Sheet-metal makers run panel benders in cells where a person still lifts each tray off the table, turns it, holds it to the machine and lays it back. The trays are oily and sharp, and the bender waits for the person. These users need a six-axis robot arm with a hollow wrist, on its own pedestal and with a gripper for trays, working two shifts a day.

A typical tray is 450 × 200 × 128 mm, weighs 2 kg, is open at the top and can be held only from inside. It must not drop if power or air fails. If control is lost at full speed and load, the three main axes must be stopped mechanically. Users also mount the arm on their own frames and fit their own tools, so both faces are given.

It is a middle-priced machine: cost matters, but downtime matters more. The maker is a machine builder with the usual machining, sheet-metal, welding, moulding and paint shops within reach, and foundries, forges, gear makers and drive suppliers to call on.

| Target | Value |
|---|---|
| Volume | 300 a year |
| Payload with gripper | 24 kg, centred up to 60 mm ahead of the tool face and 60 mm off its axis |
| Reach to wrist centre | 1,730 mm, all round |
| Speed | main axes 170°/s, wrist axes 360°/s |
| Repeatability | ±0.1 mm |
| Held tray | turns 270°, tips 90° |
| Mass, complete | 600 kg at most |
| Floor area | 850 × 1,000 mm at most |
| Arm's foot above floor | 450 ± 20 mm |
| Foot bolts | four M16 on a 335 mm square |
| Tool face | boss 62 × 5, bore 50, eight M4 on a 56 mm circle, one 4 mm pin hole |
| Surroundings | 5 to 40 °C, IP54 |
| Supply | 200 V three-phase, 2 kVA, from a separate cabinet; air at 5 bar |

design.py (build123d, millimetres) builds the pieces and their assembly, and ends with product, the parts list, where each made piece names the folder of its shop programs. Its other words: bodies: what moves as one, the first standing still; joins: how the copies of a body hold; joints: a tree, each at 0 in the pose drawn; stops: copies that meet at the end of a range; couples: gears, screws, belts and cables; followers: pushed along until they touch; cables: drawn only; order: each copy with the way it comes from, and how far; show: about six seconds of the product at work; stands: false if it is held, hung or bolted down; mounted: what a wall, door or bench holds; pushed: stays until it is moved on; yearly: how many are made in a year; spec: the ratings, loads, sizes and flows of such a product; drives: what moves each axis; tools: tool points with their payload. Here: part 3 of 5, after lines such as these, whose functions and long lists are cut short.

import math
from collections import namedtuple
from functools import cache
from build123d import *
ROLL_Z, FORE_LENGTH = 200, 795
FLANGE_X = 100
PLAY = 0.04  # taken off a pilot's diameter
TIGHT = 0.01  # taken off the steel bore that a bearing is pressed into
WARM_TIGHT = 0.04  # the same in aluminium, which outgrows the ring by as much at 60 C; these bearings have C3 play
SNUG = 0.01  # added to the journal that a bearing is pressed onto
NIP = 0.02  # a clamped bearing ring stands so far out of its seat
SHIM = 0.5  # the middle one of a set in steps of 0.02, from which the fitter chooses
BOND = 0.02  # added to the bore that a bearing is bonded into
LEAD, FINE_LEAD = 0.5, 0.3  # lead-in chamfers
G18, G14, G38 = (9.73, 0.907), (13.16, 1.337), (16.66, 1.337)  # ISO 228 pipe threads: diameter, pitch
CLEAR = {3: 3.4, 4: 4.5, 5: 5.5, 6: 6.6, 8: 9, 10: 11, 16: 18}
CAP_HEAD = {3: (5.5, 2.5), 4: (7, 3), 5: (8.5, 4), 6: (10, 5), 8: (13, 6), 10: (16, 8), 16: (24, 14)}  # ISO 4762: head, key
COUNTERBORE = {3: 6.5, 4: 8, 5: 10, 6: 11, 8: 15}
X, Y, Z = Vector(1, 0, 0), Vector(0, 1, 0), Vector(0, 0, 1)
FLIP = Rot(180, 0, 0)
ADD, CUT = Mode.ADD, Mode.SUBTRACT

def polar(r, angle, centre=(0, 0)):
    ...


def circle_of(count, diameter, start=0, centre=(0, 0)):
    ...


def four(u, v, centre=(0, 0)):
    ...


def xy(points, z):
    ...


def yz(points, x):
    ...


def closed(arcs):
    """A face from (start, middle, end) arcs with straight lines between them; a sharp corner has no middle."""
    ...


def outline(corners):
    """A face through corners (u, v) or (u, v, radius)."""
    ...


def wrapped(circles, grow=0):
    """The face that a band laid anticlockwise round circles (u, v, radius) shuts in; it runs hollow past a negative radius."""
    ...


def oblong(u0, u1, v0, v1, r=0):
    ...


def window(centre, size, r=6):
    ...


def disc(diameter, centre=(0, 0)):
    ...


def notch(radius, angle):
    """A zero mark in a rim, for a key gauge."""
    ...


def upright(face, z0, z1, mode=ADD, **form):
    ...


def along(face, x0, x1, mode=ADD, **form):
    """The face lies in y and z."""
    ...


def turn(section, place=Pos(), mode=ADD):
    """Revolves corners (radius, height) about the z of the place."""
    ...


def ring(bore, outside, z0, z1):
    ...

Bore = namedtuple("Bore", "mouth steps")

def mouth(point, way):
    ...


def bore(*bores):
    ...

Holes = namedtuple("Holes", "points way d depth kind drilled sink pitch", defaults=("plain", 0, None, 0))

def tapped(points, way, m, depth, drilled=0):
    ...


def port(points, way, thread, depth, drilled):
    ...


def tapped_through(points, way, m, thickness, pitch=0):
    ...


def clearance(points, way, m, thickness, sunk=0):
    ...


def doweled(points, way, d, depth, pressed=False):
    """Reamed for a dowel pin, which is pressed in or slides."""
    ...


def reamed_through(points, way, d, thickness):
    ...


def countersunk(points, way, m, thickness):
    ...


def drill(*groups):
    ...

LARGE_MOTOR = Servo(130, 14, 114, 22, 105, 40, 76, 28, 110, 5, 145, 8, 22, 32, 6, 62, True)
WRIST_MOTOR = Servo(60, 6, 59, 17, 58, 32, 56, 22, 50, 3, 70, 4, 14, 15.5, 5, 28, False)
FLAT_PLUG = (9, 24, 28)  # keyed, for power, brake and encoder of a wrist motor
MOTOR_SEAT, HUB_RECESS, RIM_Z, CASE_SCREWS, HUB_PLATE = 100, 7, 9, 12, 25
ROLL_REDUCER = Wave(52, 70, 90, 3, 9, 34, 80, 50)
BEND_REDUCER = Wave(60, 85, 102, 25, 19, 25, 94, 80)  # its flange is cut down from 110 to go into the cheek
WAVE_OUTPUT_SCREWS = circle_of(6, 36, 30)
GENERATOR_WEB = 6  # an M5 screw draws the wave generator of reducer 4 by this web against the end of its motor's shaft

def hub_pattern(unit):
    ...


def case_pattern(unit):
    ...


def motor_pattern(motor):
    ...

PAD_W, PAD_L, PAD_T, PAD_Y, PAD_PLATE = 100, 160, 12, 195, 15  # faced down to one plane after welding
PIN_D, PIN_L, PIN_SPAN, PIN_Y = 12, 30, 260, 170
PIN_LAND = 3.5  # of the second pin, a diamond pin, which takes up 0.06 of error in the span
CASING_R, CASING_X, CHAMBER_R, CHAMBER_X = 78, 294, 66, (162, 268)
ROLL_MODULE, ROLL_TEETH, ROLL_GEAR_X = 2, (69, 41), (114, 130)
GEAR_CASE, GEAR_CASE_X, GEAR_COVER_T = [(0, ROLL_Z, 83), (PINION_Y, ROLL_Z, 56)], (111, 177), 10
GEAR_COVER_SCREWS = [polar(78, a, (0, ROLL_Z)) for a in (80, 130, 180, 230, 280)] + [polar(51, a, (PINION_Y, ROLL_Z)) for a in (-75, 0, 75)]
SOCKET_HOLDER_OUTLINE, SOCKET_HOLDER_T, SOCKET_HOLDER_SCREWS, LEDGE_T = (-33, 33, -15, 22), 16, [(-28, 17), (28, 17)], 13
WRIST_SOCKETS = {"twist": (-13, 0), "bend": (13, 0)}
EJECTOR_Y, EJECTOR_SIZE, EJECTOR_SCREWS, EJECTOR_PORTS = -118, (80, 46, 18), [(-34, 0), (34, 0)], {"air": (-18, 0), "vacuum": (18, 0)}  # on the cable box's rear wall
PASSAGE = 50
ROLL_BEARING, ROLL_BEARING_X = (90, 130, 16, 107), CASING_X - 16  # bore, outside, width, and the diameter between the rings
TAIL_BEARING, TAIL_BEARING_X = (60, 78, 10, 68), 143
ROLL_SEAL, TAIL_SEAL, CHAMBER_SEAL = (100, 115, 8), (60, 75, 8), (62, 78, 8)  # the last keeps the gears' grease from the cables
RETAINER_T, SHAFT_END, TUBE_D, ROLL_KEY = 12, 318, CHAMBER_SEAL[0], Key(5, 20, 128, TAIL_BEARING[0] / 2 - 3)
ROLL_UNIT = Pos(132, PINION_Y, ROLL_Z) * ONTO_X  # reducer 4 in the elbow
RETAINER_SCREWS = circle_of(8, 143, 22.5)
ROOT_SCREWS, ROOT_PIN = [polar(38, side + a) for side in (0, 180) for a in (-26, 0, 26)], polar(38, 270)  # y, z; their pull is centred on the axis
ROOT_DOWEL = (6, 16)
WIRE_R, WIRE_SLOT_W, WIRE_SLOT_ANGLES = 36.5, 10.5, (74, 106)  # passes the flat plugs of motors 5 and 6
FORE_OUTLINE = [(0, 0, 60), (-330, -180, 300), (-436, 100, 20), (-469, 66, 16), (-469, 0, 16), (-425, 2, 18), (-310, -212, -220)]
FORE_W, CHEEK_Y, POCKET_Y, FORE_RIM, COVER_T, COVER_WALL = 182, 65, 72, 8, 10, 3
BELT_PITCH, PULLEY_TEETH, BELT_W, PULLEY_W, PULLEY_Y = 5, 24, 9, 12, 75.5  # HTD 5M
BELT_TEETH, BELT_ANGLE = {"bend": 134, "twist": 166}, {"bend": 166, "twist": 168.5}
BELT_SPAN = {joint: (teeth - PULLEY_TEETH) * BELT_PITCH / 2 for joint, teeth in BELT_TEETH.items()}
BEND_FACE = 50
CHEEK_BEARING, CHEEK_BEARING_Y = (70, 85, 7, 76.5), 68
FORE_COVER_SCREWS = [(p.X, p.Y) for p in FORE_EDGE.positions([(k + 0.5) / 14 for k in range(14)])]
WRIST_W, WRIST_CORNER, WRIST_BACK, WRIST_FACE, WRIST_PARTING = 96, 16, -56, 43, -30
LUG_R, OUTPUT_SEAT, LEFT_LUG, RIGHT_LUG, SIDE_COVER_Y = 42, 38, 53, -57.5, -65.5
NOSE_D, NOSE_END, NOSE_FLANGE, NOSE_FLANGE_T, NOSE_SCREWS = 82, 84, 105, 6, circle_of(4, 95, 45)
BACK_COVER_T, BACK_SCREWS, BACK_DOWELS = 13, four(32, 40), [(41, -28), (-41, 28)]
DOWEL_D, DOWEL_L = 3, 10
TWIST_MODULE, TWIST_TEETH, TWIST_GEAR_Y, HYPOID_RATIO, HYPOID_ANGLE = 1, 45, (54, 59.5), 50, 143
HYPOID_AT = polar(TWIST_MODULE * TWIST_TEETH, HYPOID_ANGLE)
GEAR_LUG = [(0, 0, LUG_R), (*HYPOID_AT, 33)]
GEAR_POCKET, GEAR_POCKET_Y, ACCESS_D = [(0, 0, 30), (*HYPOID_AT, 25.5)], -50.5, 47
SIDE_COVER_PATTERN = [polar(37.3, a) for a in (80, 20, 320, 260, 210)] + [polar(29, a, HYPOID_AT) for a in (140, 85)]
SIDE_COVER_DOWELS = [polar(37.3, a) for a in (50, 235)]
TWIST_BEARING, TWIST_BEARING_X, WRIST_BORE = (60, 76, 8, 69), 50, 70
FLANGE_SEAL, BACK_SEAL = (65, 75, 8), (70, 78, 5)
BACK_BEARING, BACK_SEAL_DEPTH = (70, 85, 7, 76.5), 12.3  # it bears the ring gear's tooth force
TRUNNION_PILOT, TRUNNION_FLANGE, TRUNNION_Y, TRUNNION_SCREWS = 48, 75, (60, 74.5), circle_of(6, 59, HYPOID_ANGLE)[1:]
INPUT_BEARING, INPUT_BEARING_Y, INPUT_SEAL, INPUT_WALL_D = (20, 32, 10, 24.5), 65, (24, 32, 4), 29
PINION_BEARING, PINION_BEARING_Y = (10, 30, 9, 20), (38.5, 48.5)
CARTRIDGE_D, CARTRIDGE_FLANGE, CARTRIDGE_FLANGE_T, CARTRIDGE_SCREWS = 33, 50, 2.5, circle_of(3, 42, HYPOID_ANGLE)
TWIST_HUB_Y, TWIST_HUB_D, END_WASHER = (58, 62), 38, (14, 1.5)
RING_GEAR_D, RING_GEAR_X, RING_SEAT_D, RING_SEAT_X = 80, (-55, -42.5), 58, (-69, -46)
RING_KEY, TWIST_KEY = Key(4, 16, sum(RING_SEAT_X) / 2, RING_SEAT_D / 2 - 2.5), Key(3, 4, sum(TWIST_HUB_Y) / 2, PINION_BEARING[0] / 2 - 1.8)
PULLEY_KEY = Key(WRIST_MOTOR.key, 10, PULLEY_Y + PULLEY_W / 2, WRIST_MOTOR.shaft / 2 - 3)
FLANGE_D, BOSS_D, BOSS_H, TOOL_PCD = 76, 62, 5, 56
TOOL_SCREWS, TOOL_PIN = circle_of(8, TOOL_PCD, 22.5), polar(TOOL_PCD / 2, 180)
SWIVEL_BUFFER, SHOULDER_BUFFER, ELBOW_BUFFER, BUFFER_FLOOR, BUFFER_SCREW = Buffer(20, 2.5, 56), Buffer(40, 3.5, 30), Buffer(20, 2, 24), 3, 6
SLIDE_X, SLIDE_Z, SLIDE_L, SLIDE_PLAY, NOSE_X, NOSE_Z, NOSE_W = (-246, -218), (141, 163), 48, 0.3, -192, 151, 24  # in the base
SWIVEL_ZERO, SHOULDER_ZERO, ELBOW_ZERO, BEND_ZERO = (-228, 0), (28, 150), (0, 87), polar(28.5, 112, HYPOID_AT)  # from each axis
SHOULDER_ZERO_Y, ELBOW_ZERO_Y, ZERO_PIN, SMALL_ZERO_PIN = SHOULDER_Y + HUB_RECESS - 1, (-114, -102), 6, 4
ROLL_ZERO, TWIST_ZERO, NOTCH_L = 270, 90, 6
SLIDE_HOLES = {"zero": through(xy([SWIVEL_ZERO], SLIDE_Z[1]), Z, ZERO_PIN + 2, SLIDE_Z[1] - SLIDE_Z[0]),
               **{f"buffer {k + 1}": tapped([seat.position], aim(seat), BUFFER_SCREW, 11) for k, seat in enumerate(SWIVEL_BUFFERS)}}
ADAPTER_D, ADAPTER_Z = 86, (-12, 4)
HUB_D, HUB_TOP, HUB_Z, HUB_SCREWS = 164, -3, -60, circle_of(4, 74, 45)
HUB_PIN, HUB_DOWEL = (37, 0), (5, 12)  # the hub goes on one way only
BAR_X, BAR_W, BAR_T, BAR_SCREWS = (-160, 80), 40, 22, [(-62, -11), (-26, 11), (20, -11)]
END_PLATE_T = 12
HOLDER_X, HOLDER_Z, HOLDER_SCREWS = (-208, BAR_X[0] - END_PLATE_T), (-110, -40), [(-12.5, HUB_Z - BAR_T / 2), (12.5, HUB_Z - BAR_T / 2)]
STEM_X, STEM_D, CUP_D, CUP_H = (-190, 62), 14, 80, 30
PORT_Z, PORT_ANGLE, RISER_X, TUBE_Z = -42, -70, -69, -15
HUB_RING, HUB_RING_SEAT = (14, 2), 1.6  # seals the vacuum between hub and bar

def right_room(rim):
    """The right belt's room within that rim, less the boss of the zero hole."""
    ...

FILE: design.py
# ================================================================ milled pieces
GEAR_COVER_OUTLINE, GEAR_COVER_EDGE = [(y, z - ROLL_Z, r) for y, z, r in GEAR_CASE], 1
GEAR_COVER_BORE = Bore(FLIP, [(TAIL_SEAL[1], TAIL_SEAL[2], "fit"), (TAIL_SEAL[0] + 4, GEAR_COVER_T + 1)])
GEAR_COVER_HOLES = clearance(xy([(y, ROLL_Z - z) for y, z in GEAR_COVER_SCREWS], 0), -Z, 4, GEAR_COVER_T)
COVER_RIM, COVER_ROUND = FORE_RIM + 2.5, 4
SIDE_COVER_T = RIGHT_LUG - SIDE_COVER_Y
TWIST_GEAR_ROOM = [(TWIST_MODULE * (TWIST_TEETH + 4), TWIST_GEAR_Y[1]), (TWIST_HUB_D + 1, TWIST_HUB_Y[1]), (END_WASHER[0] + 2, TWIST_HUB_Y[1] + END_WASHER[1])]
SIDE_COVER_BORES = {"trunnion": Bore(Pos(0, 0, SIDE_COVER_T), [(TRUNNION_PILOT, SIDE_COVER_T + 1, "fit")]), "gear": Bore(Pos(*HYPOID_AT) * FLIP, [(d, y + 0.5 + RIGHT_LUG) for d, y in TWIST_GEAR_ROOM])}
SIDE_COVER_HOLES = {"screws": countersunk(xy(SIDE_COVER_PATTERN, SIDE_COVER_T), Z, 3, SIDE_COVER_T), "dowels": reamed_through(xy(SIDE_COVER_DOWELS, SIDE_COVER_T), Z, DOWEL_D + 0.02, SIDE_COVER_T),
                    "trunnion": tapped_through(xy(TRUNNION_SCREWS, SIDE_COVER_T), Z, 4, SIDE_COVER_T), "zero": doweled(xy([BEND_ZERO], SIDE_COVER_T), Z, SMALL_ZERO_PIN, 4)}
BACK_COVER_OUTLINE, BACK_COVER_ROUND = window((0, 0), (WRIST_W - 1, WRIST_W - 1), WRIST_CORNER - 0.5), 3
BACK_COVER_BORE = Bore(FLIP, [(BACK_BEARING[1] - WARM_TIGHT, BACK_BEARING[2], "fit"), (BACK_SEAL[1], BACK_SEAL_DEPTH, "fit"), (BACK_SEAL[0] + 4, BACK_COVER_T + 1)])
BACK_COVER_HOLES, BACK_COVER_PINS = clearance(xy(BACK_SCREWS, BACK_COVER_T), Z, 4, BACK_COVER_T, 8.5), doweled(xy(BACK_DOWELS, 0), -Z, DOWEL_D, DOWEL_L / 2 + 1)


def make_gear_cover():
    with BuildPart() as cover:
        upright(wrapped(GEAR_COVER_OUTLINE), 0, GEAR_COVER_T, edge=GEAR_COVER_EDGE)
        bore(GEAR_COVER_BORE)
        drill(GEAR_COVER_HOLES)
    return cover.part


def cover_holes(hand):
    return clearance(xy([(x, hand * z) for x, z in FORE_COVER_SCREWS], COVER_T), Z, 4, COVER_T)._replace(sink=(9, 4.5))


COVER_ZERO_HOLE = clearance(xy([BEND_ZERO], COVER_T), Z, SMALL_ZERO_PIN, COVER_T)


def belt_cover(room):
    with BuildPart() as cover:
        upright(wrapped(FORE_OUTLINE), 0, COVER_T, edge=COVER_ROUND)
        upright(room, 0, COVER_T - COVER_WALL, CUT)
        drill(cover_holes(1))
    return cover.part


def make_right_belt_cover():
    with BuildPart() as cover:
        add(belt_cover(right_room(COVER_RIM)))
        drill(COVER_ZERO_HOLE)
    return cover.part


def make_left_belt_cover():
    with BuildPart() as cover:
        add(belt_cover(wrapped(FORE_OUTLINE, -COVER_RIM)))
        mirror(about=Plane.XZ, mode=Mode.REPLACE)
    return cover.part


def slide_outline():
    half = [(SLIDE_X[0], SLIDE_L / 2), (SLIDE_X[1], SLIDE_L / 2), (SLIDE_X[1], NOSE_W / 2, 5), (NOSE_X, NOSE_W / 2, 2)]
    return outline(half + [(x, -y, *r) for x, y, *r in half[::-1]])


def make_stop_slide():
    with BuildPart() as slide:
        upright(slide_outline(), *SLIDE_Z)
        upright(oblong(SLIDE_X[1], NOSE_X, -SLIDE_L / 2, SLIDE_L / 2), SLIDE_Z[0], NOSE_Z, CUT)  # the nose reaches over the lip
        drill(*SLIDE_HOLES.values())
    return slide.part


def make_wrist_side_cover():
    with BuildPart() as cover:
        upright(wrapped(GEAR_LUG), 0, SIDE_COVER_T)
        bore(*SIDE_COVER_BORES.values())
        drill(*SIDE_COVER_HOLES.values())
    return cover.part


def make_wrist_back_cover():
    with BuildPart() as cover:
        upright(BACK_COVER_OUTLINE, 0, BACK_COVER_T, edge=BACK_COVER_ROUND)
        bore(BACK_COVER_BORE)
        drill(BACK_COVER_HOLES, BACK_COVER_PINS)
    return cover.part


# ================================================================ turned pieces; corners are (radius, height), anticlockwise from the bore's lower end
TAIL_END, HUB_START = GEAR_CASE_X[0] - GEAR_COVER_T, CHAMBER_X[1]
ROLL_JOURNAL, TWIST_JOURNAL, CHEEK_JOURNAL, INPUT_JOURNAL = (size + SNUG for size in (ROLL_BEARING[0], TWIST_BEARING[0], CHEEK_BEARING[0], INPUT_BEARING[0]))
TAIL_SEAT = TAIL_BEARING_X + TAIL_BEARING[2]
ROLL_SHAFT_SECTION = [(PASSAGE / 2, TAIL_END + 1), (PASSAGE / 2 + 1, TAIL_END), (TAIL_BEARING[0] / 2 - 1, TAIL_END), (TAIL_BEARING[0] / 2, TAIL_END + 2), (TAIL_BEARING[0] / 2, TAIL_SEAT),
                      (TUBE_D / 2 - 0.4, TAIL_SEAT), (TUBE_D / 2, TAIL_SEAT + 1), (TUBE_D / 2, HUB_START), (ROLL_BEARING[0] / 2 - 1, HUB_START), (ROLL_JOURNAL / 2, HUB_START + 1), (ROLL_JOURNAL / 2, CASING_X),
                      ((ROLL_SEAL[0] - PLAY) / 2, CASING_X), ((ROLL_SEAL[0] - PLAY) / 2, SHAFT_END - 2), (ROLL_SEAL[0] / 2 - 1, SHAFT_END), (PASSAGE / 2 + 1, SHAFT_END), (PASSAGE / 2, SHAFT_END - 1)]
# DIN 471 grooves: diameter, from, to. The far flank bears; their spare width lies under the part that is held, which so has no end play.
ROLL_SHAFT_GROOVES = [(57, ROLL_GEAR_X[0] - 2, ROLL_GEAR_X[0] + 0.15), (86.5, ROLL_BEARING_X - SHIM - 3, ROLL_BEARING_X - SHIM + 0.15)]
ROLL_SHAFT_HOLES = [tapped(xy(ROOT_SCREWS, SHAFT_END), Z, 8, 19), doweled(xy([ROOT_PIN], SHAFT_END), Z, ROOT_DOWEL[0], ROOT_DOWEL[1] / 2, True)]
RETAINER_SECTION = [(55.5, 0), (CASING_R, 0), (CASING_R, RETAINER_T - LEAD), (CASING_R - LEAD, RETAINER_T), (ROLL_SEAL[1] / 2 + LEAD, RETAINER_T), (ROLL_SEAL[1] / 2, RETAINER_T - 1),
                    (ROLL_SEAL[1] / 2, RETAINER_T - ROLL_SEAL[2]), (55.5, RETAINER_T - ROLL_SEAL[2])]
RETAINER_HOLES = clearance(xy(RETAINER_SCREWS, RETAINER_T), Z, 5, RETAINER_T, 5.5)
ROLL_FACE, ROLL_GEAR_L, ROLL_TIP = ROLL_GEAR_X[1] - ROLL_GEAR_X[0], TAIL_BEARING_X - ROLL_GEAR_X[0], [ROLL_MODULE * (z + 2) / 2 for z in ROLL_TEETH]
ROLL_GEAR_BORE, ROLL_KEYWAY = TAIL_BEARING[0] + 0.02, TAIL_BEARING[0] / 2 + 2.3
ROLL_GEAR_SECTION = [(ROLL_GEAR_BORE / 2, 0), (ROLL_TIP[0], 0), (ROLL_TIP[0], ROLL_FACE), (39, ROLL_FACE), (38, ROLL_FACE + 1), (38, ROLL_GEAR_L - 6), (33, ROLL_GEAR_L - 1), (33, ROLL_GEAR_L), (ROLL_GEAR_BORE / 2 + LEAD, ROLL_GEAR_L), (ROLL_GEAR_BORE / 2, ROLL_GEAR_L - LEAD)]
# All five gears are of heat-treated steel, and their teeth are finish-hobbed last, on the ground seats, so that no quench moves them: runout 0.02 at most.
# At rated torque the flanks of the roll pair bear 570 MPa and those of the twist pair 280, of the 770 that this steel lasts at.
# The pinion is split across its teeth. At the tightest spot of a turn the fitter turns the loose half against the other until no play is left, and the six screws clamp both.
PINION_SEAT, PINION_SPLIT, PINION_SPIGOT, PINION_BORE = ROLL_UNIT.position.X - ROLL_GEAR_X[0], ROLL_FACE / 2, 20, 12
ROLL_PINION_SECTION = [(PINION_BORE / 2, 1), (PINION_SPIGOT / 2 - LEAD, 1), ((PINION_SPIGOT - PLAY) / 2, 1 + LEAD), ((PINION_SPIGOT - PLAY) / 2, PINION_SPLIT), (ROLL_TIP[1], PINION_SPLIT), (ROLL_TIP[1], ROLL_FACE),
                       (32, ROLL_FACE), (31, ROLL_FACE + 1), (31, PINION_SEAT + 2.5), (ROLL_REDUCER.output / 2 + LEAD, PINION_SEAT + 2.5), (ROLL_REDUCER.output / 2, PINION_SEAT + 2),
                       (ROLL_REDUCER.output / 2, PINION_SEAT), (PINION_BORE / 2, PINION_SEAT)]
PINION_HALF_SECTION = ring(PINION_SPIGOT, 2 * ROLL_TIP[1], 0, PINION_SPLIT)
ROLL_PINION_HOLES, PINION_HALF_HOLES = clearance(xy(WAVE_OUTPUT_SCREWS, PINION_SPLIT), -Z, 6, PINION_SEAT - PINION_SPLIT), clearance(xy(WAVE_OUTPUT_SCREWS, 0), -Z, 6, PINION_SPLIT, 5)
INPUT_SEAT_R, INPUT_SEAL_R, INPUT_SEAL_END, PILOT_R = (INPUT_BEARING[1] + BOND) / 2, INPUT_SEAL[1] / 2, TRUNNION_Y[0] + INPUT_SEAL[2], (TRUNNION_PILOT - PLAY) / 2
TRUNNION_SECTION = [(INPUT_SEAL_R + FINE_LEAD, TRUNNION_Y[0]), (PILOT_R - LEAD, TRUNNION_Y[0]), (PILOT_R, TRUNNION_Y[0] + LEAD), (PILOT_R, -SIDE_COVER_Y), (TRUNNION_FLANGE / 2, -SIDE_COVER_Y),
                    (TRUNNION_FLANGE / 2, CHEEK_BEARING_Y), (CHEEK_JOURNAL / 2, CHEEK_BEARING_Y), (CHEEK_JOURNAL / 2, TRUNNION_Y[1] - FINE_LEAD), (CHEEK_JOURNAL / 2 - FINE_LEAD, TRUNNION_Y[1]),
                    (INPUT_SEAT_R + FINE_LEAD, TRUNNION_Y[1]), (INPUT_SEAT_R, TRUNNION_Y[1] - FINE_LEAD), (INPUT_SEAT_R, INPUT_BEARING_Y), (INPUT_WALL_D / 2, INPUT_BEARING_Y),
                    (INPUT_WALL_D / 2, INPUT_SEAL_END), (INPUT_SEAL_R, INPUT_SEAL_END), (INPUT_SEAL_R, TRUNNION_Y[0] + 0.8)]
TRUNNION_HOLES = clearance(xy(TRUNNION_SCREWS, TRUNNION_Y[1]), Z, 4, TRUNNION_Y[1] + SIDE_COVER_Y, 4.5)
TWIST_TIP, PULLEY_END = TWIST_MODULE * (TWIST_TEETH + 2) / 2, PULLEY_Y + PULLEY_W
TRACK_END = INPUT_BEARING_Y - 2.7  # a cone of 20 degrees leads the seal's lip onto its track
INPUT_SHAFT_SECTION = [(0, TWIST_GEAR_Y[0]), (TWIST_TIP, TWIST_GEAR_Y[0]), (TWIST_TIP, TWIST_GEAR_Y[1]), (INPUT_SEAL[0] / 2, TWIST_GEAR_Y[1]), (INPUT_SEAL[0] / 2, TRACK_END), (INPUT_SEAL[0] / 2 - 1, INPUT_BEARING_Y),
                       (INPUT_JOURNAL / 2, INPUT_BEARING_Y), (INPUT_JOURNAL / 2, PULLEY_Y - LEAD), (INPUT_BEARING[0] / 2 - LEAD, PULLEY_Y),
                       (WRIST_MOTOR.shaft / 2 - 0.01, PULLEY_Y), (WRIST_MOTOR.shaft / 2 - 0.01, PULLEY_END - LEAD), (WRIST_MOTOR.shaft / 2 - LEAD, PULLEY_END), (0, PULLEY_END)]
TWIST_GEAR_BORE, TWIST_KEYWAY, BELL_R = PINION_BEARING[0] + 0.02, PINION_BEARING[0] / 2 + 1.4, CARTRIDGE_D / 2 + 0.5  # the gear reaches over the cartridge's end
TWIST_GEAR_SECTION = [(TWIST_GEAR_BORE / 2, TWIST_HUB_Y[0]), (BELL_R, TWIST_HUB_Y[0]), (BELL_R, TWIST_GEAR_Y[0]), (TWIST_TIP, TWIST_GEAR_Y[0]), (TWIST_TIP, TWIST_GEAR_Y[1]),
                      (TWIST_HUB_D / 2, TWIST_GEAR_Y[1]), (TWIST_HUB_D / 2, TWIST_HUB_Y[1]), (TWIST_GEAR_BORE / 2, TWIST_HUB_Y[1])]
CARTRIDGE_R, CARTRIDGE_BORE_R, CARTRIDGE_SEAT = (CARTRIDGE_D - PLAY) / 2, (PINION_BEARING[1] - TIGHT) / 2, SHIM - GEAR_POCKET_Y
CARTRIDGE_Y, CARTRIDGE_RIB = (PINION_BEARING_Y[0] + 0.5, PINION_BEARING_Y[1] + PINION_BEARING[2]), (PINION_BEARING_Y[0] + PINION_BEARING[2], PINION_BEARING_Y[1])

CARTRIDGE_SECTION = [(CARTRIDGE_BORE_R + FINE_LEAD, CARTRIDGE_Y[0]), (CARTRIDGE_R - LEAD, CARTRIDGE_Y[0]), (CARTRIDGE_R, CARTRIDGE_Y[0] + LEAD), (CARTRIDGE_R, CARTRIDGE_SEAT), (CARTRIDGE_FLANGE / 2, CARTRIDGE_SEAT),
                     (CARTRIDGE_FLANGE / 2, CARTRIDGE_SEAT + CARTRIDGE_FLANGE_T), (CARTRIDGE_R, CARTRIDGE_SEAT + CARTRIDGE_FLANGE_T), (CARTRIDGE_R, CARTRIDGE_Y[1]), (CARTRIDGE_BORE_R + FINE_LEAD, CARTRIDGE_Y[1]),
                     (CARTRIDGE_BORE_R, CARTRIDGE_Y[1] - FINE_LEAD), (CARTRIDGE_BORE_R, CARTRIDGE_RIB[1]), (13, CARTRIDGE_RIB[1]), (13, CARTRIDGE_RIB[0]), (CARTRIDGE_BORE_R, CARTRIDGE_RIB[0]), (CARTRIDGE_BORE_R, CARTRIDGE_Y[0] + FINE_LEAD)]
CARTRIDGE_HOLES = countersunk(xy(CARTRIDGE_SCREWS, CARTRIDGE_SEAT + CARTRIDGE_FLANGE_T), Z, 3, CARTRIDGE_FLANGE_T)
RING_SHOULDER = RING_SEAT_X[1] + SHIM
FLANGE_TAIL, BEARING_FRONT, SEAL_X = RING_SEAT_X[0] - 6.5, TWIST_BEARING_X + TWIST_BEARING[2], NOSE_END - 1 - FLANGE_SEAL[2]
FLANGE_SECTION = [(PASSAGE / 2, FLANGE_TAIL + LEAD), (PASSAGE / 2 + LEAD, FLANGE_TAIL), (RING_SEAT_D / 2 - LEAD, FLANGE_TAIL), ((RING_SEAT_D - 0.02) / 2, FLANGE_TAIL + LEAD), ((RING_SEAT_D - 0.02) / 2, RING_SHOULDER),
                  (TWIST_BEARING[0] / 2 - 0.2, RING_SHOULDER), (TWIST_BEARING[0] / 2 - 0.2, WRIST_FACE - 1), (TWIST_JOURNAL / 2, WRIST_FACE), (TWIST_JOURNAL / 2, BEARING_FRONT), (FLANGE_SEAL[0] / 2 - LEAD, BEARING_FRONT),
                  (FLANGE_SEAL[0] / 2, BEARING_FRONT + 2), (FLANGE_SEAL[0] / 2, NOSE_END + 1), (FLANGE_D / 2, NOSE_END + 1), (FLANGE_D / 2, FLANGE_X - BOSS_H - LEAD), (FLANGE_D / 2 - LEAD, FLANGE_X - BOSS_H),
                  ((BOSS_D - PLAY) / 2, FLANGE_X - BOSS_H), ((BOSS_D - PLAY) / 2, FLANGE_X), (PASSAGE / 2, FLANGE_X)]
FLANGE_GROOVES = [(d, x - SHIM - 2, x - SHIM + 0.15) for d, x in ((55, RING_SEAT_X[0]), (57, TWIST_BEARING_X))]  # DIN 471
FLANGE_HOLES = {"tool": tapped(xy(TOOL_SCREWS, FLANGE_X), Z, 4, 8), "pin": Holes(xy([TOOL_PIN], FLANGE_X), Z, 4.02, 6, "ream", 7)}
NOSE_SEAT = WRIST_FACE + NOSE_FLANGE_T
NOSE_SECTION = [(TWIST_BEARING[1] / 2, WRIST_FACE + LEAD), (TWIST_BEARING[1] / 2 + LEAD, WRIST_FACE), (NOSE_FLANGE / 2, WRIST_FACE), (NOSE_FLANGE / 2, NOSE_SEAT - LEAD), (NOSE_FLANGE / 2 - LEAD, NOSE_SEAT),
                (NOSE_D / 2 + 1.5, NOSE_SEAT), (NOSE_D / 2, NOSE_SEAT + 12), (NOSE_D / 2, NOSE_END - 1), (NOSE_D / 2 - 1, NOSE_END), (FLANGE_SEAL[1] / 2 + LEAD, NOSE_END), (FLANGE_SEAL[1] / 2, NOSE_END - 1),
                (FLANGE_SEAL[1] / 2, SEAL_X), (WRIST_BORE / 2, SEAL_X), (WRIST_BORE / 2, BEARING_FRONT - NIP), (TWIST_BEARING[1] / 2, BEARING_FRONT - NIP)]
NOSE_HOLES = clearance(xy(NOSE_SCREWS, NOSE_SEAT), Z, 5, NOSE_FLANGE_T)
ADAPTER_SECTION = [(20, ADAPTER_Z[0]), (ADAPTER_D / 2 - LEAD, ADAPTER_Z[0]), ((ADAPTER_D - PLAY) / 2, ADAPTER_Z[0] + LEAD), ((ADAPTER_D - PLAY) / 2, ADAPTER_Z[1]), (BOSS_D / 2 + LEAD, ADAPTER_Z[1]), (BOSS_D / 2, ADAPTER_Z[1] - LEAD), (BOSS_D / 2, 0), (20, 0)]
ADAPTER_HOLES = {"flange": clearance(xy(TOOL_SCREWS, ADAPTER_Z[0]), -Z, 4, -ADAPTER_Z[0], 6.5), "pin": Holes(xy([TOOL_PIN], 0), Z, 3.97, 5, "ream", 6),
                 "hub": tapped_through(xy(HUB_SCREWS, ADAPTER_Z[0]), -Z, 5, ADAPTER_Z[1] - ADAPTER_Z[0]), "hub pin": doweled(xy([HUB_PIN], ADAPTER_Z[0]), -Z, HUB_DOWEL[0], HUB_DOWEL[1] / 2 + 1)}
HUB_SECTION = [(0, HUB_Z), (HUB_D / 2 - 1, HUB_Z), (HUB_D / 2, HUB_Z + 1), (HUB_D / 2, HUB_TOP - 1), (HUB_D / 2 - 1, HUB_TOP),
               (ADAPTER_D / 2 + LEAD, HUB_TOP), (ADAPTER_D / 2, HUB_TOP - LEAD), (ADAPTER_D / 2, ADAPTER_Z[0]), (0, ADAPTER_Z[0])]
HUB_HOLES = {"adapter": clearance(xy(HUB_SCREWS, HUB_Z), -Z, 5, ADAPTER_Z[0] - HUB_Z, 20), "bar": tapped(xy(BAR_SCREWS, HUB_Z), -Z, 6, 12),
             "pin": doweled(xy([HUB_PIN], ADAPTER_Z[0]), Z, HUB_DOWEL[0], HUB_DOWEL[1] / 2, True),
             "cup": Holes(xy([(STEM_X[1], 0)], HUB_Z), -Z, 6, PORT_Z - HUB_Z, sink=(HUB_RING[0] + 2 * HUB_RING[1], HUB_RING_SEAT)),
             "riser": port(xy([(RISER_X, 0)], HUB_TOP), Z, G18, 7.5, HUB_TOP - PORT_Z - 2.5), "tube": port([Vector(-HUB_D / 2, 0, TUBE_Z)], -X, G18, 8, HUB_D / 2 + RISER_X),
             **{name: port([Vector(side * HUB_D / 2, 0, PORT_Z)], X * side, G18, 8, HUB_D / 2 + 2) for name, side in (("near gallery", 1), ("far gallery", -1))},
             "inlet": port([Vector(*polar(HUB_D / 2, PORT_ANGLE), PORT_Z)], Vector(*polar(1, PORT_ANGLE)), G18, 8, HUB_D / 2 - 2)}
BAR_Z, HOLDER_W = HUB_Z - BAR_T, BAR_W
BAR_HOLES = {"hub": clearance(xy(BAR_SCREWS, BAR_Z), -Z, 6, BAR_T), "stem": port(xy([(STEM_X[1], 0)], BAR_Z), -Z, G14, 11, BAR_T + 1), "holder": tapped(yz(HOLDER_SCREWS, BAR_X[0]), -X, 5, 12)}
HOLDER_HOLES = {"bar": clearance(yz(HOLDER_SCREWS, HOLDER_X[0]), -X, 5, HOLDER_X[1] - HOLDER_X[0], 8),
                "stem": port(xy([(STEM_X[0], 0)], BAR_Z), -Z, G14, 11, 16), "tube": port(xy([(STEM_X[0], 0)], HOLDER_Z[1]), Z, G18, 8, 28)}
END_PLATE_HOLES = clearance(yz(HOLDER_SCREWS, HOLDER_X[1]), -X, 5, END_PLATE_T)
HOLDER_BORE = Bore(mouth((STEM_X[0], 0, HOLDER_Z[0]), -Z), [(24, BAR_Z - HOLDER_Z[0])])
BACKLASH = {ROLL_MODULE: 0.04, TWIST_MODULE: 0.06}  # taken off each tooth; the twist pair's is divided by the hypoid set
PINION_TWIST = math.degrees(2 * BACKLASH[ROLL_MODULE] / (ROLL_MODULE * ROLL_TEETH[1]))  # each half of the roll pinion is turned so far, to its own flank


def teeth(module, count):
    """An involute gear's outline with a tooth on x: 20 degrees, 2.25 modules deep, with rounded roots."""
    pitch, alpha = module * count / 2, math.radians(20)
    base, tip, root = pitch * math.cos(alpha), pitch + module, pitch - 1.25 * module

    def half(r):
        a = math.acos(min(base / r, 1))
        return math.degrees((math.pi / 2 - BACKLASH[module] / module) / count + math.tan(alpha) - alpha - math.tan(a) + a)

    low, gap = pitch - 0.8 * module, 180 / count
    arcs = []
    for k in range(count):
        def at(r, angle):
            return Vector(*polar(r, 2 * gap * k + angle))
        arcs += [(at(low, -half(low)), at(pitch, -half(pitch)), at(tip, -half(tip))), (at(tip, half(tip)), at(pitch, half(pitch)), at(low, half(low))),
                 (at(low, half(low)), at(root, gap), at(low, 2 * gap - half(low)))]
    return closed(arcs)


def turned(section, *holes):
    with BuildPart() as piece:
        turn(section)
        drill(*holes)
    return piece.part


def keyway(key):
    with BuildSketch(Plane.YZ.offset(key.floor)) as slot:
        with Locations((0, key.middle)):
            SlotOverall(key.length, key.width, rotation=90)
    return extrude(slot.sketch, key.width, mode=Mode.PRIVATE)


def grooved(section, grooves, key):
    """A turned shaft with its circlips' grooves and its keyway."""
    turn(section)
    for d, z0, z1 in grooves:
        turn(ring(d, d + 10, z0, z1), mode=CUT)
    add(keyway(key), mode=CUT)


def wire_slot(width=WIRE_SLOT_W):
    start, end = WIRE_SLOT_ANGLES
    with BuildSketch(mode=Mode.PRIVATE) as slot:
        SlotArc(Edge.make_circle(WIRE_R, start_angle=start, end_angle=end), width)
    return slot.face()


def make_roll_shaft():
    with BuildPart() as shaft:
        grooved(ROLL_SHAFT_SECTION, ROLL_SHAFT_GROOVES, ROLL_KEY)
        upright(wire_slot(), HUB_START, SHAFT_END, CUT)
        drill(*ROLL_SHAFT_HOLES)
    return shaft.part


def make_bearing_retainer():
    with BuildPart() as retainer:
        turn(RETAINER_SECTION)
        upright(notch(CASING_R, ROLL_ZERO), RETAINER_T - NOTCH_L, RETAINER_T, CUT)
        drill(RETAINER_HOLES)
    return retainer.part


def toothed(section, module, count):
    """The turned blank, with teeth where it stands out furthest."""
    tip = max(r for r, _ in section)
    z0, z1 = sorted(z for r, z in section if r == tip)
    turn([(min(r, tip - 3 * module), z) for r, z in section])
    upright(teeth(module, count).cut(disc(2 * tip - 7 * module)).face(), z0, z1)


def make_roll_gear():
    with BuildPart() as gear:
        toothed(ROLL_GEAR_SECTION, ROLL_MODULE, ROLL_TEETH[0])
        upright(oblong(0, ROLL_KEYWAY, -ROLL_KEY.width / 2, ROLL_KEY.width / 2), 0, ROLL_GEAR_L, CUT)
    return gear.part


def make_roll_pinion():
    with BuildPart() as pinion:
        toothed(ROLL_PINION_SECTION, ROLL_MODULE, ROLL_TEETH[1])
        drill(ROLL_PINION_HOLES)
    return pinion.part


def make_pinion_half():
    with BuildPart() as half:
        toothed(PINION_HALF_SECTION, ROLL_MODULE, ROLL_TEETH[1])
        drill(PINION_HALF_HOLES)
    return half.part


def make_trunnion():
    return turned(TRUNNION_SECTION, TRUNNION_HOLES)


def buffer_section(b):
    r, hole = b.d / 2, CLEAR[BUFFER_SCREW] / 2
    return [(hole, 0), (r, 0), (r, b.height), (r - b.wall, b.height), (r - b.wall, BUFFER_FLOOR), (hole, BUFFER_FLOOR)]


def make_swivel_buffer():
    return turned(buffer_section(SWIVEL_BUFFER))


def make_shoulder_buffer():
    return turned(buffer_section(SHOULDER_BUFFER))


def make_elbow_buffer():
    return turned(buffer_section(ELBOW_BUFFER))


def make_pinion_cartridge():
    return turned(CARTRIDGE_SECTION, CARTRIDGE_HOLES)


def make_twist_input_gear():
    with BuildPart() as gear:
        toothed(INPUT_SHAFT_SECTION, TWIST_MODULE, TWIST_TEETH)
        add(keyway(PULLEY_KEY), mode=CUT)
    return gear.part


def make_twist_gear():
    with BuildPart() as gear:
        toothed(TWIST_GEAR_SECTION, TWIST_MODULE, TWIST_TEETH)
        upright(oblong(0, TWIST_KEYWAY, -TWIST_KEY.width / 2, TWIST_KEY.width / 2), *TWIST_HUB_Y, CUT)
    return gear.part


def make_tool_flange():
    with BuildPart() as flange:
        grooved(FLANGE_SECTION, FLANGE_GROOVES, RING_KEY)
        upright(notch(FLANGE_D / 2, 0), NOSE_END + 1, FLANGE_X - BOSS_H, CUT)
        drill(*FLANGE_HOLES.values())
    return flange.part


def make_wrist_nose():
    with BuildPart() as nose:
        turn(NOSE_SECTION)
        upright(notch(NOSE_D / 2, TWIST_ZERO), NOSE_END - NOTCH_L, NOSE_END, CUT)
        drill(NOSE_HOLES)
    return nose.part


def make_gripper_adapter():
    return turned(ADAPTER_SECTION, *ADAPTER_HOLES.values())


def make_gripper_hub():
    return turned(HUB_SECTION, *HUB_HOLES.values())


def make_gripper_bar():
    with BuildPart() as bar:
        upright(oblong(*BAR_X, -BAR_W / 2, BAR_W / 2), BAR_Z, HUB_Z)
        drill(*BAR_HOLES.values())
    return bar.part


def make_end_plate():
    with BuildPart() as plate:
        upright(oblong(HOLDER_X[1], BAR_X[0], -HOLDER_W / 2, HOLDER_W / 2), *HOLDER_Z)
        drill(END_PLATE_HOLES)
    return plate.part


def make_cup_holder():
    with BuildPart() as holder:
        upright(oblong(*HOLDER_X, -HOLDER_W / 2, HOLDER_W / 2), *HOLDER_Z)
        bore(HOLDER_BORE)
        drill(*HOLDER_HOLES.values())
    return holder.part


# ================================================================ bought parts
def hexagon(across_flats):
    return outline(circle_of(6, across_flats / math.cos(math.radians(30))))


@cache
def make_screw(size):
    """A socket screw by its name: ISO 4762 cap head, ISO 7380 button head, ISO 10642 countersunk or ISO 4026 set screw."""
    standard, (m, length) = size.split()[0], map(int, size.split("M")[1].split("x"))
    r, (head, key), tip = m / 2, CAP_HEAD[m], [(0, -length), (m / 2 - 0.36, -length), (m / 2, 0.36 - length)]
    section, top, key = {
        "ISO4762": ([(r, 0), (head / 2, 0), (head / 2, 0.9 * m), (head / 2 - 0.09 * m, m), (0, m)], m, key),
        "ISO7380": ([(r, 0), (0.95 * m, 0), (0.95 * m, 0.08 * m), (0.72 * m, 0.37 * m), (0.4 * m, 0.55 * m), (0, 0.55 * m)], 0.55 * m, 0.6 * m),
        "ISO10642": ([(r, -0.62 * m), (1.12 * m, 0), (0, 0)], 0, m / 2 + 0.5),
        "ISO4026": ([(r, 0), (0, 0)], 0, r),
    }[standard]
    with BuildPart() as screw:
        turn(tip + section)
        upright(hexagon(key), top, top - 0.45 * m, CUT)
    return screw.part


def make_ring(bore, outside, height):
    return turned(ring(bore, outside, 0, height))


def make_pin(d, length):
    return turned([(0, 0), (0.4 * d, 0), (d / 2, d / 10), (d / 2, length - d / 10), (0.4 * d, length), (0, length)])


def make_diamond_pin():
    """It bears on two lands, across x."""
    r = PIN_D / 2
    with BuildPart() as pin:
        add(make_pin(PIN_D, PIN_L))
        for side in (1, -1):
            upright(outline([(side * (r - 1.5), 0), (side * PIN_LAND / 2, r - 0.25), (side * PIN_D, r), (side * PIN_D, -r), (side * PIN_LAND / 2, 0.25 - r)]), PAD_T, PIN_L, CUT)
    return pin.part


def make_nut(m, flats, height):
    with BuildPart() as nut:
        upright(hexagon(flats), 0, height)
        upright(disc(m), 0, height, CUT)
    return nut.part


def make_o_ring(bore, cord):
    with BuildPart() as seal:
        Torus((bore + cord) / 2, cord / 2)
    return seal.part


def make_key(key):
    with BuildPart() as bar:
        add(keyway(key))
    return bar.part


def make_square_key(key):
    with BuildPart() as bar:
        upright(oblong(key.floor, key.floor + key.width, -key.width / 2, key.width / 2), key.middle - key.length / 2, key.middle + key.length / 2)
    return bar.part


def make_circlip(groove, thickness, width, lug):
    """Width and lug are the standard's b and a."""
    with BuildPart() as clip:
        with BuildSketch():
            with Locations((width / 4, 0)):
                Circle(groove / 2 + 0.75 * width)
            with Locations(*[polar(groove / 2 + lug / 2, a) for a in (171, 189)]):
                Circle(lug / 2)
                Circle(1.2, mode=CUT)
            Circle(groove / 2, mode=CUT)
            add(oblong(-groove, 0, -1, 1), mode=CUT)
        extrude(amount=thickness)
    return clip.part


def make_plain_circlip(groove, thickness, width):
    """Without lugs, for a narrow bore."""
    with BuildPart() as clip:
        with BuildSketch():
            Circle(groove / 2 + width)
            Circle(groove / 2, mode=CUT)
            add(oblong(-groove, 0, -1, 1), mode=CUT)
        extrude(amount=thickness)
    return clip.part


def make_shaft_seal(d, outside, width):
    """z = 0 is the air side."""
    r, h = d / 2, (outside - d) / 2
    shape = [(0.93, 0), (1, 0.1), (1, 0.9), (0.93, 1), (0.76, 1), (0.72, 0.28), (0.33, 0.28), (0.33, 0.95), (0.23, 0.95), (0, 0.72), (0.2, 0.28), (0.22, 0)]
    return turned([(r + a * h, b * width) for a, b in shape])


@cache
def bearing_rings(d, outside, width, between):
    """Inner and outer ring; the balls or rollers are one ridge on the inner ring."""
    p, h, c = between / 2, min(0.2 * (outside - d) / 2, 0.27 * width), width / 2
    return (turned([(d / 2, 0), (p, 0), (p, c - h), (p + h, c), (p, c + h), (p, width), (d / 2, width)]),
            turned([(p + 0.05, 0), (outside / 2, 0), (outside / 2, width), (p + 0.05, width), (p + 0.05, c + h), (p + 0.05 + h, c), (p + 0.05, c - h)]))


def motor_outline(size, corner):
    h = size / 2
    return outline([point for u, v in four(1, 1) for point in ([(u * h, v * (h - corner), 2), (u * (h - corner), v * h, 2)][::u * v])])


def make_motor_stator(m):
    with BuildPart() as stator:
        upright(motor_outline(m.flange, m.flange / 14), 0, m.plate)
        upright(motor_outline(m.body, m.corner), m.plate, m.stator)
        turn(ring(m.shaft + 2, m.pilot - PLAY, -m.pilot_h, 0))
        for angle in range(0, 360, 90):  # cooling grooves
            for v in (-0.26, -0.2, 0.2, 0.26) if m.large else ():
                upright(Rot(0, 0, angle) * window((m.body / 2, v * m.body), (4, 3), 0), m.plate + 6, m.stator - 5, CUT)
        turn([(0, 0), (m.shaft / 2 + 1.52, 0), (m.shaft / 2 + 1.52, m.plate + 4), (m.rotor_d / 2 + 0.6, m.plate + 4), (m.rotor_d / 2 + 0.6, m.stator - 6), (m.shaft / 2 + 1.52, m.stator - 6), (m.shaft / 2 + 1.52, m.stator), (0, m.stator)], mode=CUT)
        if m.large:
            turn(ring(m.pilot + 4, m.pilot + 9.4, 0, 1.6), mode=CUT)  # O-ring groove
        drill(clearance(xy(motor_pattern(m), m.plate), Z, m.screw, m.plate))
    return stator.part


def shaft_end_hole(m):
    return tapped([Z * -m.shaft_l], -Z, *((6, 17) if m.large else (5, 12.5)))


def make_motor_rotor(m):
    journal, brake, end = m.shaft / 2 + 1.5, m.stator + m.brake / 2, m.stator + m.brake
    with BuildPart() as rotor:
        turn([(0, -m.shaft_l), (m.shaft / 2 - LEAD, -m.shaft_l), (m.shaft / 2 - 0.01, LEAD - m.shaft_l), (m.shaft / 2 - 0.01, 0.1), (journal, 0.1), (journal, m.plate + 4.1), (m.rotor_d / 2, m.plate + 4.1), (m.rotor_d / 2, m.stator - 6.1),
              (journal, m.stator - 6.1), (journal, brake - 2), (m.body * 0.36, brake - 2), (m.body * 0.36, brake + 2), (4, brake + 2), (4, end + 6), (m.cap_d * 0.3, end + 6), (m.cap_d * 0.3, end + 8), (0, end + 8)])  # magnets, brake disc, code disc
        if m.large:
            upright(oblong(m.shaft / 2 - 3, m.shaft / 2 + 2.5, 0.01 - m.key / 2, m.key / 2 - 0.01), 2 - m.shaft_l, -10)
        else:
            add(keyway(PULLEY_KEY._replace(middle=POCKET_Y - PULLEY_KEY.middle)))  # its key
        drill(shaft_end_hole(m))
    return rotor.part


def make_motor_brake(m):
    middle, end = m.stator + m.brake / 2, m.stator + m.brake
    with BuildPart() as brake:
        upright(motor_outline(m.body - 2, m.corner - 0.5), m.stator, end, edge=1.5)
        turn([(0, m.stator), (m.shaft / 2 + 2, m.stator), (m.shaft / 2 + 2, middle - 2.2), (m.body * 0.37, middle - 2.2), (m.body * 0.37, middle + 2.2), (5, middle + 2.2), (5, end), (0, end)], mode=CUT)
        if m.large:  # the keyed power and brake socket, with its angled plug
            along(window((0, middle), (36, 34), 4), m.body / 2 - 3, m.body / 2 + 8)
            along(disc(26, (0, middle)), m.body / 2 + 8, m.body / 2 + 32, edge=5)
    return brake.part


def make_motor_encoder(m):
    start = m.stator + m.brake
    with BuildPart() as encoder:
        turn([(5, start), (m.cap_d / 2, start), (m.cap_d / 2, start + m.cap, 3), (0, start + m.cap), (0, start + 12), (m.cap_d * 0.33, start + 12), (m.cap_d * 0.33, start + 4), (5, start + 4)])
        if m.large:
            along(disc(18, (0, start + m.cap / 2)), m.cap_d / 2 - 3, m.cap_d / 2 + 24, edge=3)
        else:  # the socket of one flat, keyed plug for power, brake and encoder
            upright(oblong(-9, 9, -20, 6, 3), start + m.cap - 1, start + m.cap + 13, edge=2)
    return encoder.part


def make_reducer_case(u):
    r = u.carrier / 2
    with BuildPart() as case:
        turn([(r + 0.05, 8), (u.pilot / 2, 8), (u.pilot / 2, u.flange_z), (u.flange / 2, u.flange_z), (u.flange / 2, u.seat_z), ((u.pilot - PLAY) / 2, u.seat_z), ((u.pilot - PLAY) / 2, u.length - 1), (u.pilot / 2 - 1, u.length),
              (r + 4, u.length), (r + 4, 42), (r + 2.5, 42), (r + 2.5, 22), (r + 4, 22), (r + 4, 12), (r + 0.05, 12)])
        turn(ring(u.pilot - 5, u.pilot + 1, 50, 54), mode=CUT)  # O-ring groove
        drill(clearance(xy(case_pattern(u), u.flange_z), -Z, u.case_screw, u.seat_z - u.flange_z))
    return case.part


def carrier_holes(u):
    return tapped(xy(hub_pattern(u), 0), -Z, u.hub_screw, 17, 19)


def pillars(u):
    return circle_of(3, 1.24 * u.carrier / 2), 0.32 * u.carrier / 2


def make_reducer_carrier(u):
    r, (places, d) = (u.carrier - PLAY) / 2, pillars(u)
    with BuildPart() as carrier:
        turn([(13.5, 0), (r - 1, 0), (r, 1), (r, 11.95), (r - 7, 11.95), (r - 7, 22), (13.5, 22)])
        turn([(13.5, 42), (r - 7, 42), (r - 7, 52.05), (r - 3, 52.05), (r - 3, 53), (13.5, 53)])
        for centre in places:
            upright(disc(d, centre), 21, 43)
        for centre in circle_of(3, 2 * u.crank_r, 60):
            upright(disc(16, centre), 12, 54, CUT)
        drill(carrier_holes(u))
    return carrier.part


def make_main_bearing(u):
    r = u.carrier / 2
    return turned([(r - 7, 0), (r - 3.5, 0), (r - 3.5, 1.5), (r + 0.5, 1.5), (r + 0.5, 0), (r + 4, 0), (r + 4, 10), (r + 0.5, 10), (r + 0.5, 8.5), (r - 3.5, 8.5), (r - 3.5, 10), (r - 7, 10)])


def make_cycloid_disc(u):
    places, d = pillars(u)
    with BuildPart() as plate:
        with BuildSketch():
            Circle(u.carrier / 2 + 1.5)
            Circle(16, mode=CUT)
            with Locations(*places):
                Circle(d / 2 + 2, mode=CUT)
            with PolarLocations(u.crank_r, 3, 60):
                Circle(8, mode=CUT)
        extrude(amount=9.5)
    return plate.part


def make_crank(u):
    return turned([(0, 12), (8, 12), (8, 54), (u.crank_r - 12.6, 54), (u.crank_r - 12.6, 61), (0, 61)])


def make_input_gear():
    m, end = LARGE_MOTOR, MOTOR_SEAT - LARGE_MOTOR.shaft_l
    with BuildPart() as gear:
        turn([(5.5, 48), (11.5, 48), (12, 48.5), (12, end - 3), (17, end - 3), (17, 92), (m.shaft / 2 + LEAD, 92), (m.shaft / 2, 92 - LEAD), (m.shaft / 2, end), (3.3, end), (3.3, end - 10), (5.5, end - 10)])
        upright(oblong(0, m.shaft / 2 + 2.8, -m.key / 2, m.key / 2), end, 92, CUT)
    return gear.part


def wave_flange(u):
    return sorted((u.flange_z, u.seat_z))


def make_wave_case(u):
    z0, z1 = wave_flange(u)
    with BuildPart() as case:
        turn(ring(u.output + 0.02, u.body - PLAY, min(z0, 4), u.length))
        turn(ring(u.body - 4, u.flange, z0, z1))
        turn(ring(u.output, u.output + 6, 7, 13), mode=CUT)  # track of the crossed rollers
        turn(ring(24, u.output + 2, u.length - 3, u.length))
        drill(clearance(xy(circle_of(8, u.pcd), z1), Z, 4, z1 - z0))
    return case.part


WAVE_OUTPUT_HOLES = tapped(xy(WAVE_OUTPUT_SCREWS, 0), -Z, 6, 9.5, 10)


def make_wave_output(u):
    r = (u.output - PLAY) / 2
    with BuildPart() as output:
        turn([(0, 0), (r - LEAD, 0), (r, LEAD), (r, 7.02), (r + 3, 7.02), (r + 3, 12.98), (r, 12.98), (r, u.length - 3.5), (r - 1.2, u.length - 3.5), (r - 1.2, 13), (0, 13)])  # flange, inner ring and flexspline
        drill(WAVE_OUTPUT_HOLES)
        if u is ROLL_REDUCER:
            upright(disc(COUNTERBORE[5]), 0, 13, CUT)  # for the generator's screw
    return output.part


PULLEY_KEYWAY = WRIST_MOTOR.shaft / 2 + 2.3


def keyed_bore(z0, z1):
    """For the shaft of a wrist motor: 14 H7, with a keyway to DIN 6885."""
    upright(disc(WRIST_MOTOR.shaft), z0, z1, CUT)
    upright(oblong(0, PULLEY_KEYWAY, -PULLEY_KEY.width / 2, PULLEY_KEY.width / 2), z0, z1, CUT)


def make_wave_generator(u):
    """Reducer 4 takes the motor's shaft in its hub; reducer 5 has a shaft for the pulley. Both are keyed."""
    r, shaft = (u.output - PLAY) / 2 - 1.25, WRIST_MOTOR.shaft / 2
    with BuildPart() as generator:
        turn([(0, 13.05), (6, 13.05), (6, 14), (r, 14), (r, u.length - 3.5), (11.98, u.length - 3.5), (11.98, u.length + 0.5), (0, u.length + 0.5)])
        if u is BEND_REDUCER:
            turn([(0, u.length), (shaft - 0.01, u.length), (shaft - 0.01, PULLEY_END - BEND_FACE), (0, PULLEY_END - BEND_FACE)])
            add(keyway(PULLEY_KEY._replace(middle=PULLEY_KEY.middle - BEND_FACE)))  # its key
        else:
            upright(disc(2 * 11.98), u.length, u.length + 5.5)
            end = GEAR_CASE_X[1] - WRIST_MOTOR.shaft_l - ROLL_UNIT.position.X
            keyed_bore(end, u.length + 6)
            drill(clearance([Z * 13], -Z, 5, end - 13, end - 13 - GENERATOR_WEB))
    return generator.part


def make_hypoid_ring():
    (back, face), (end, shoulder) = RING_GEAR_X, RING_SEAT_X
    with BuildPart() as gear:
        turn([(RING_SEAT_D / 2, end), (BACK_SEAL[0] / 2 - LEAD, end), (BACK_SEAL[0] / 2, end + 1), (BACK_SEAL[0] / 2, back), (RING_GEAR_D / 2, back), (RING_GEAR_D / 2, face), (33, face), (33, shoulder), (RING_SEAT_D / 2, shoulder)])
        with Locations(*[Rot(0, 0, 360 * k / HYPOID_RATIO) * Pos(RING_GEAR_D / 2 - 3.5, 0, face) * Rot(0, 0, 40) for k in range(HYPOID_RATIO)]):
            Box(15, 1.6, 3.6, mode=CUT)
        upright(oblong(0, RING_SEAT_D / 2 + 1.8, -RING_KEY.width / 2, RING_KEY.width / 2), end, shoulder, CUT)
    return gear.part


PINION_END = TWIST_HUB_Y[1] - 0.2
PINION_HOLE = tapped([Z * PINION_END], Z, 4, 10)._replace(sink=(5.8, 0))


def make_hypoid_pinion():
    journal, seat, collar = (PINION_BEARING[0] + SNUG) / 2, PINION_BEARING[0] / 2, PINION_BEARING_Y[0]
    with BuildPart() as pinion:
        turn([(0, 24), (5.8, 24), (6.6, collar - 3), (7, collar - 2), (7, collar), (journal, collar), (journal, CARTRIDGE_Y[1]), (seat, CARTRIDGE_Y[1]), (seat, PINION_END), (0, PINION_END)])
        add(make_square_key(TWIST_KEY), mode=CUT)
        drill(PINION_HOLE)
    return pinion.part


def make_end_washer():
    d, thickness = END_WASHER
    return turned([(3, 0), (d / 2, 0), (d / 2, thickness), (3 + thickness, thickness)])


PULLEY_R = PULLEY_TEETH * BELT_PITCH / (2 * math.pi)
BELT_LAND, BELT_BACK, BELT_TOOTH = 0.57, 1.2, [(0.55, 2.0), (1.1, 1.55), (1.4, 0.8), (1.6, 0)]


PULLEY_SCREW = tapped_through([Vector(PULLEY_R, 0, PULLEY_W / 2)], X, 4, PULLEY_R - PULLEY_KEYWAY)


def make_pulley():
    with BuildPart() as pulley:
        with BuildSketch():
            Circle(PULLEY_R - BELT_LAND)
            with PolarLocations(PULLEY_R - BELT_LAND - 0.45, PULLEY_TEETH):
                Circle(1.75, mode=CUT)
        extrude(amount=PULLEY_W)
        for z in (0, PULLEY_W - 1):  # flanges
            upright(disc(2 * PULLEY_R + 3.8), z, z + 1)
        keyed_bore(0, PULLEY_W)
        drill(PULLEY_SCREW)
    return pulley.part

def make_belt(joint):
    """Round one pulley at the origin and one on x; its teeth lie in the pulleys' grooves."""
    span, half = BELT_SPAN[joint], math.pi * PULLEY_R

    def point(s, h):
        s %= 2 * (span + half)
        end, s = divmod(s, span + half)
        angle = min(s, half) / PULLEY_R - math.pi / 2
        u, v = span / 2 + (PULLEY_R + h) * math.cos(angle) - max(s - half, 0), (PULLEY_R + h) * math.sin(angle)
        return (span / 2 + u, v) if not end else (span / 2 - u, -v)

    tooth = [(-u, d) for u, d in BELT_TOOTH[::-1]] + BELT_TOOTH
    inside = [point(k * BELT_PITCH + u, -BELT_LAND - depth) for k in range(BELT_TEETH[joint]) for u, depth in tooth]
    with BuildPart() as belt:
        upright(wrapped([(0, 0, PULLEY_R + BELT_BACK), (span, 0, PULLEY_R + BELT_BACK)]).cut(outline(inside)).face(), -BELT_W / 2, BELT_W / 2)
    return belt.part


def make_fitting(thread, length, flats, body, height, bore_d):
    """A screwed-in connector, gland, nipple or plug: thread below z = 0, hexagon and body above."""
    with BuildPart() as fitting:
        turn([(0, -length), (thread / 2, -length), (thread / 2, 0), (0, 0)])
        upright(hexagon(flats), 0, min(height, 5))
        if height > 5:
            upright(disc(body), 5, height, edge=body / 8)
        if bore_d:
            upright(disc(bore_d), -length, height, CUT)
    return fitting.part


def make_socket(inlet):
    (width, length), half = inlet.cut, inlet.cut[1] / 2 - 7
    with BuildPart() as socket:
        upright(window((0, 0), (width + 12, length + 30), 8), 0, 4)
        upright(window((0, 0), (width + 6, length + 2), 5), 4, 24)
        upright(window((0, 0), (width - 1, length - 1), 3), 0, -16)
        upright(outline([(-13, -half), (9, -half), (13, 4 - half), (13, half), (-13, half)]), 12, 24, CUT)  # keyed mouth
        drill(clearance(xy(inlet.screws, 4), Z, 4, 4))
    return socket.part


def make_socket_holder():
    """With its two sockets, and the harness's plugs in them."""
    with BuildPart() as holder:
        upright(oblong(*SOCKET_HOLDER_OUTLINE, 4), 0, SOCKET_HOLDER_T, edge=1)
        for centre in WRIST_SOCKETS.values():
            upright(window(centre, FLAT_PLUG[:2], 4.4), SOCKET_HOLDER_T, SOCKET_HOLDER_T + FLAT_PLUG[2], edge=1)
        drill(clearance(xy(SOCKET_HOLDER_SCREWS, SOCKET_HOLDER_T), Z, 4, SOCKET_HOLDER_T))
    return holder.part


def make_lugged_box(size, screws):
    """A battery pack with a screw lug at each end."""
    with BuildPart() as box:
        upright(window((0, 0), size[:2], 3), 0, size[2], edge=2)
        upright(wrapped([(*p, 6) for p in screws]), 0, 3)
        drill(clearance(xy(screws, 3), Z, 4, 3))
    return box.part


def make_ejector():
    length, width, height = EJECTOR_SIZE
    with BuildPart() as ejector:
        upright(window((0, 0), (length, width), 3), 0, height, edge=1.5)
        for centre in EJECTOR_PORTS.values():  # push-in fittings
            upright(disc(14, centre), height, height + 9, edge=1)
            upright(disc(8, centre), height + 9, height - 6, CUT)
        along(disc(10, (0, height / 2)), -length / 2, -length / 2 - 10)  # keyed M8 socket
        along(disc(14, (0, height / 2)), length / 2, length / 2 + 16, edge=2)  # silencer
        drill(clearance(xy(EJECTOR_SCREWS, height), Z, 4, height))
    return ejector.part
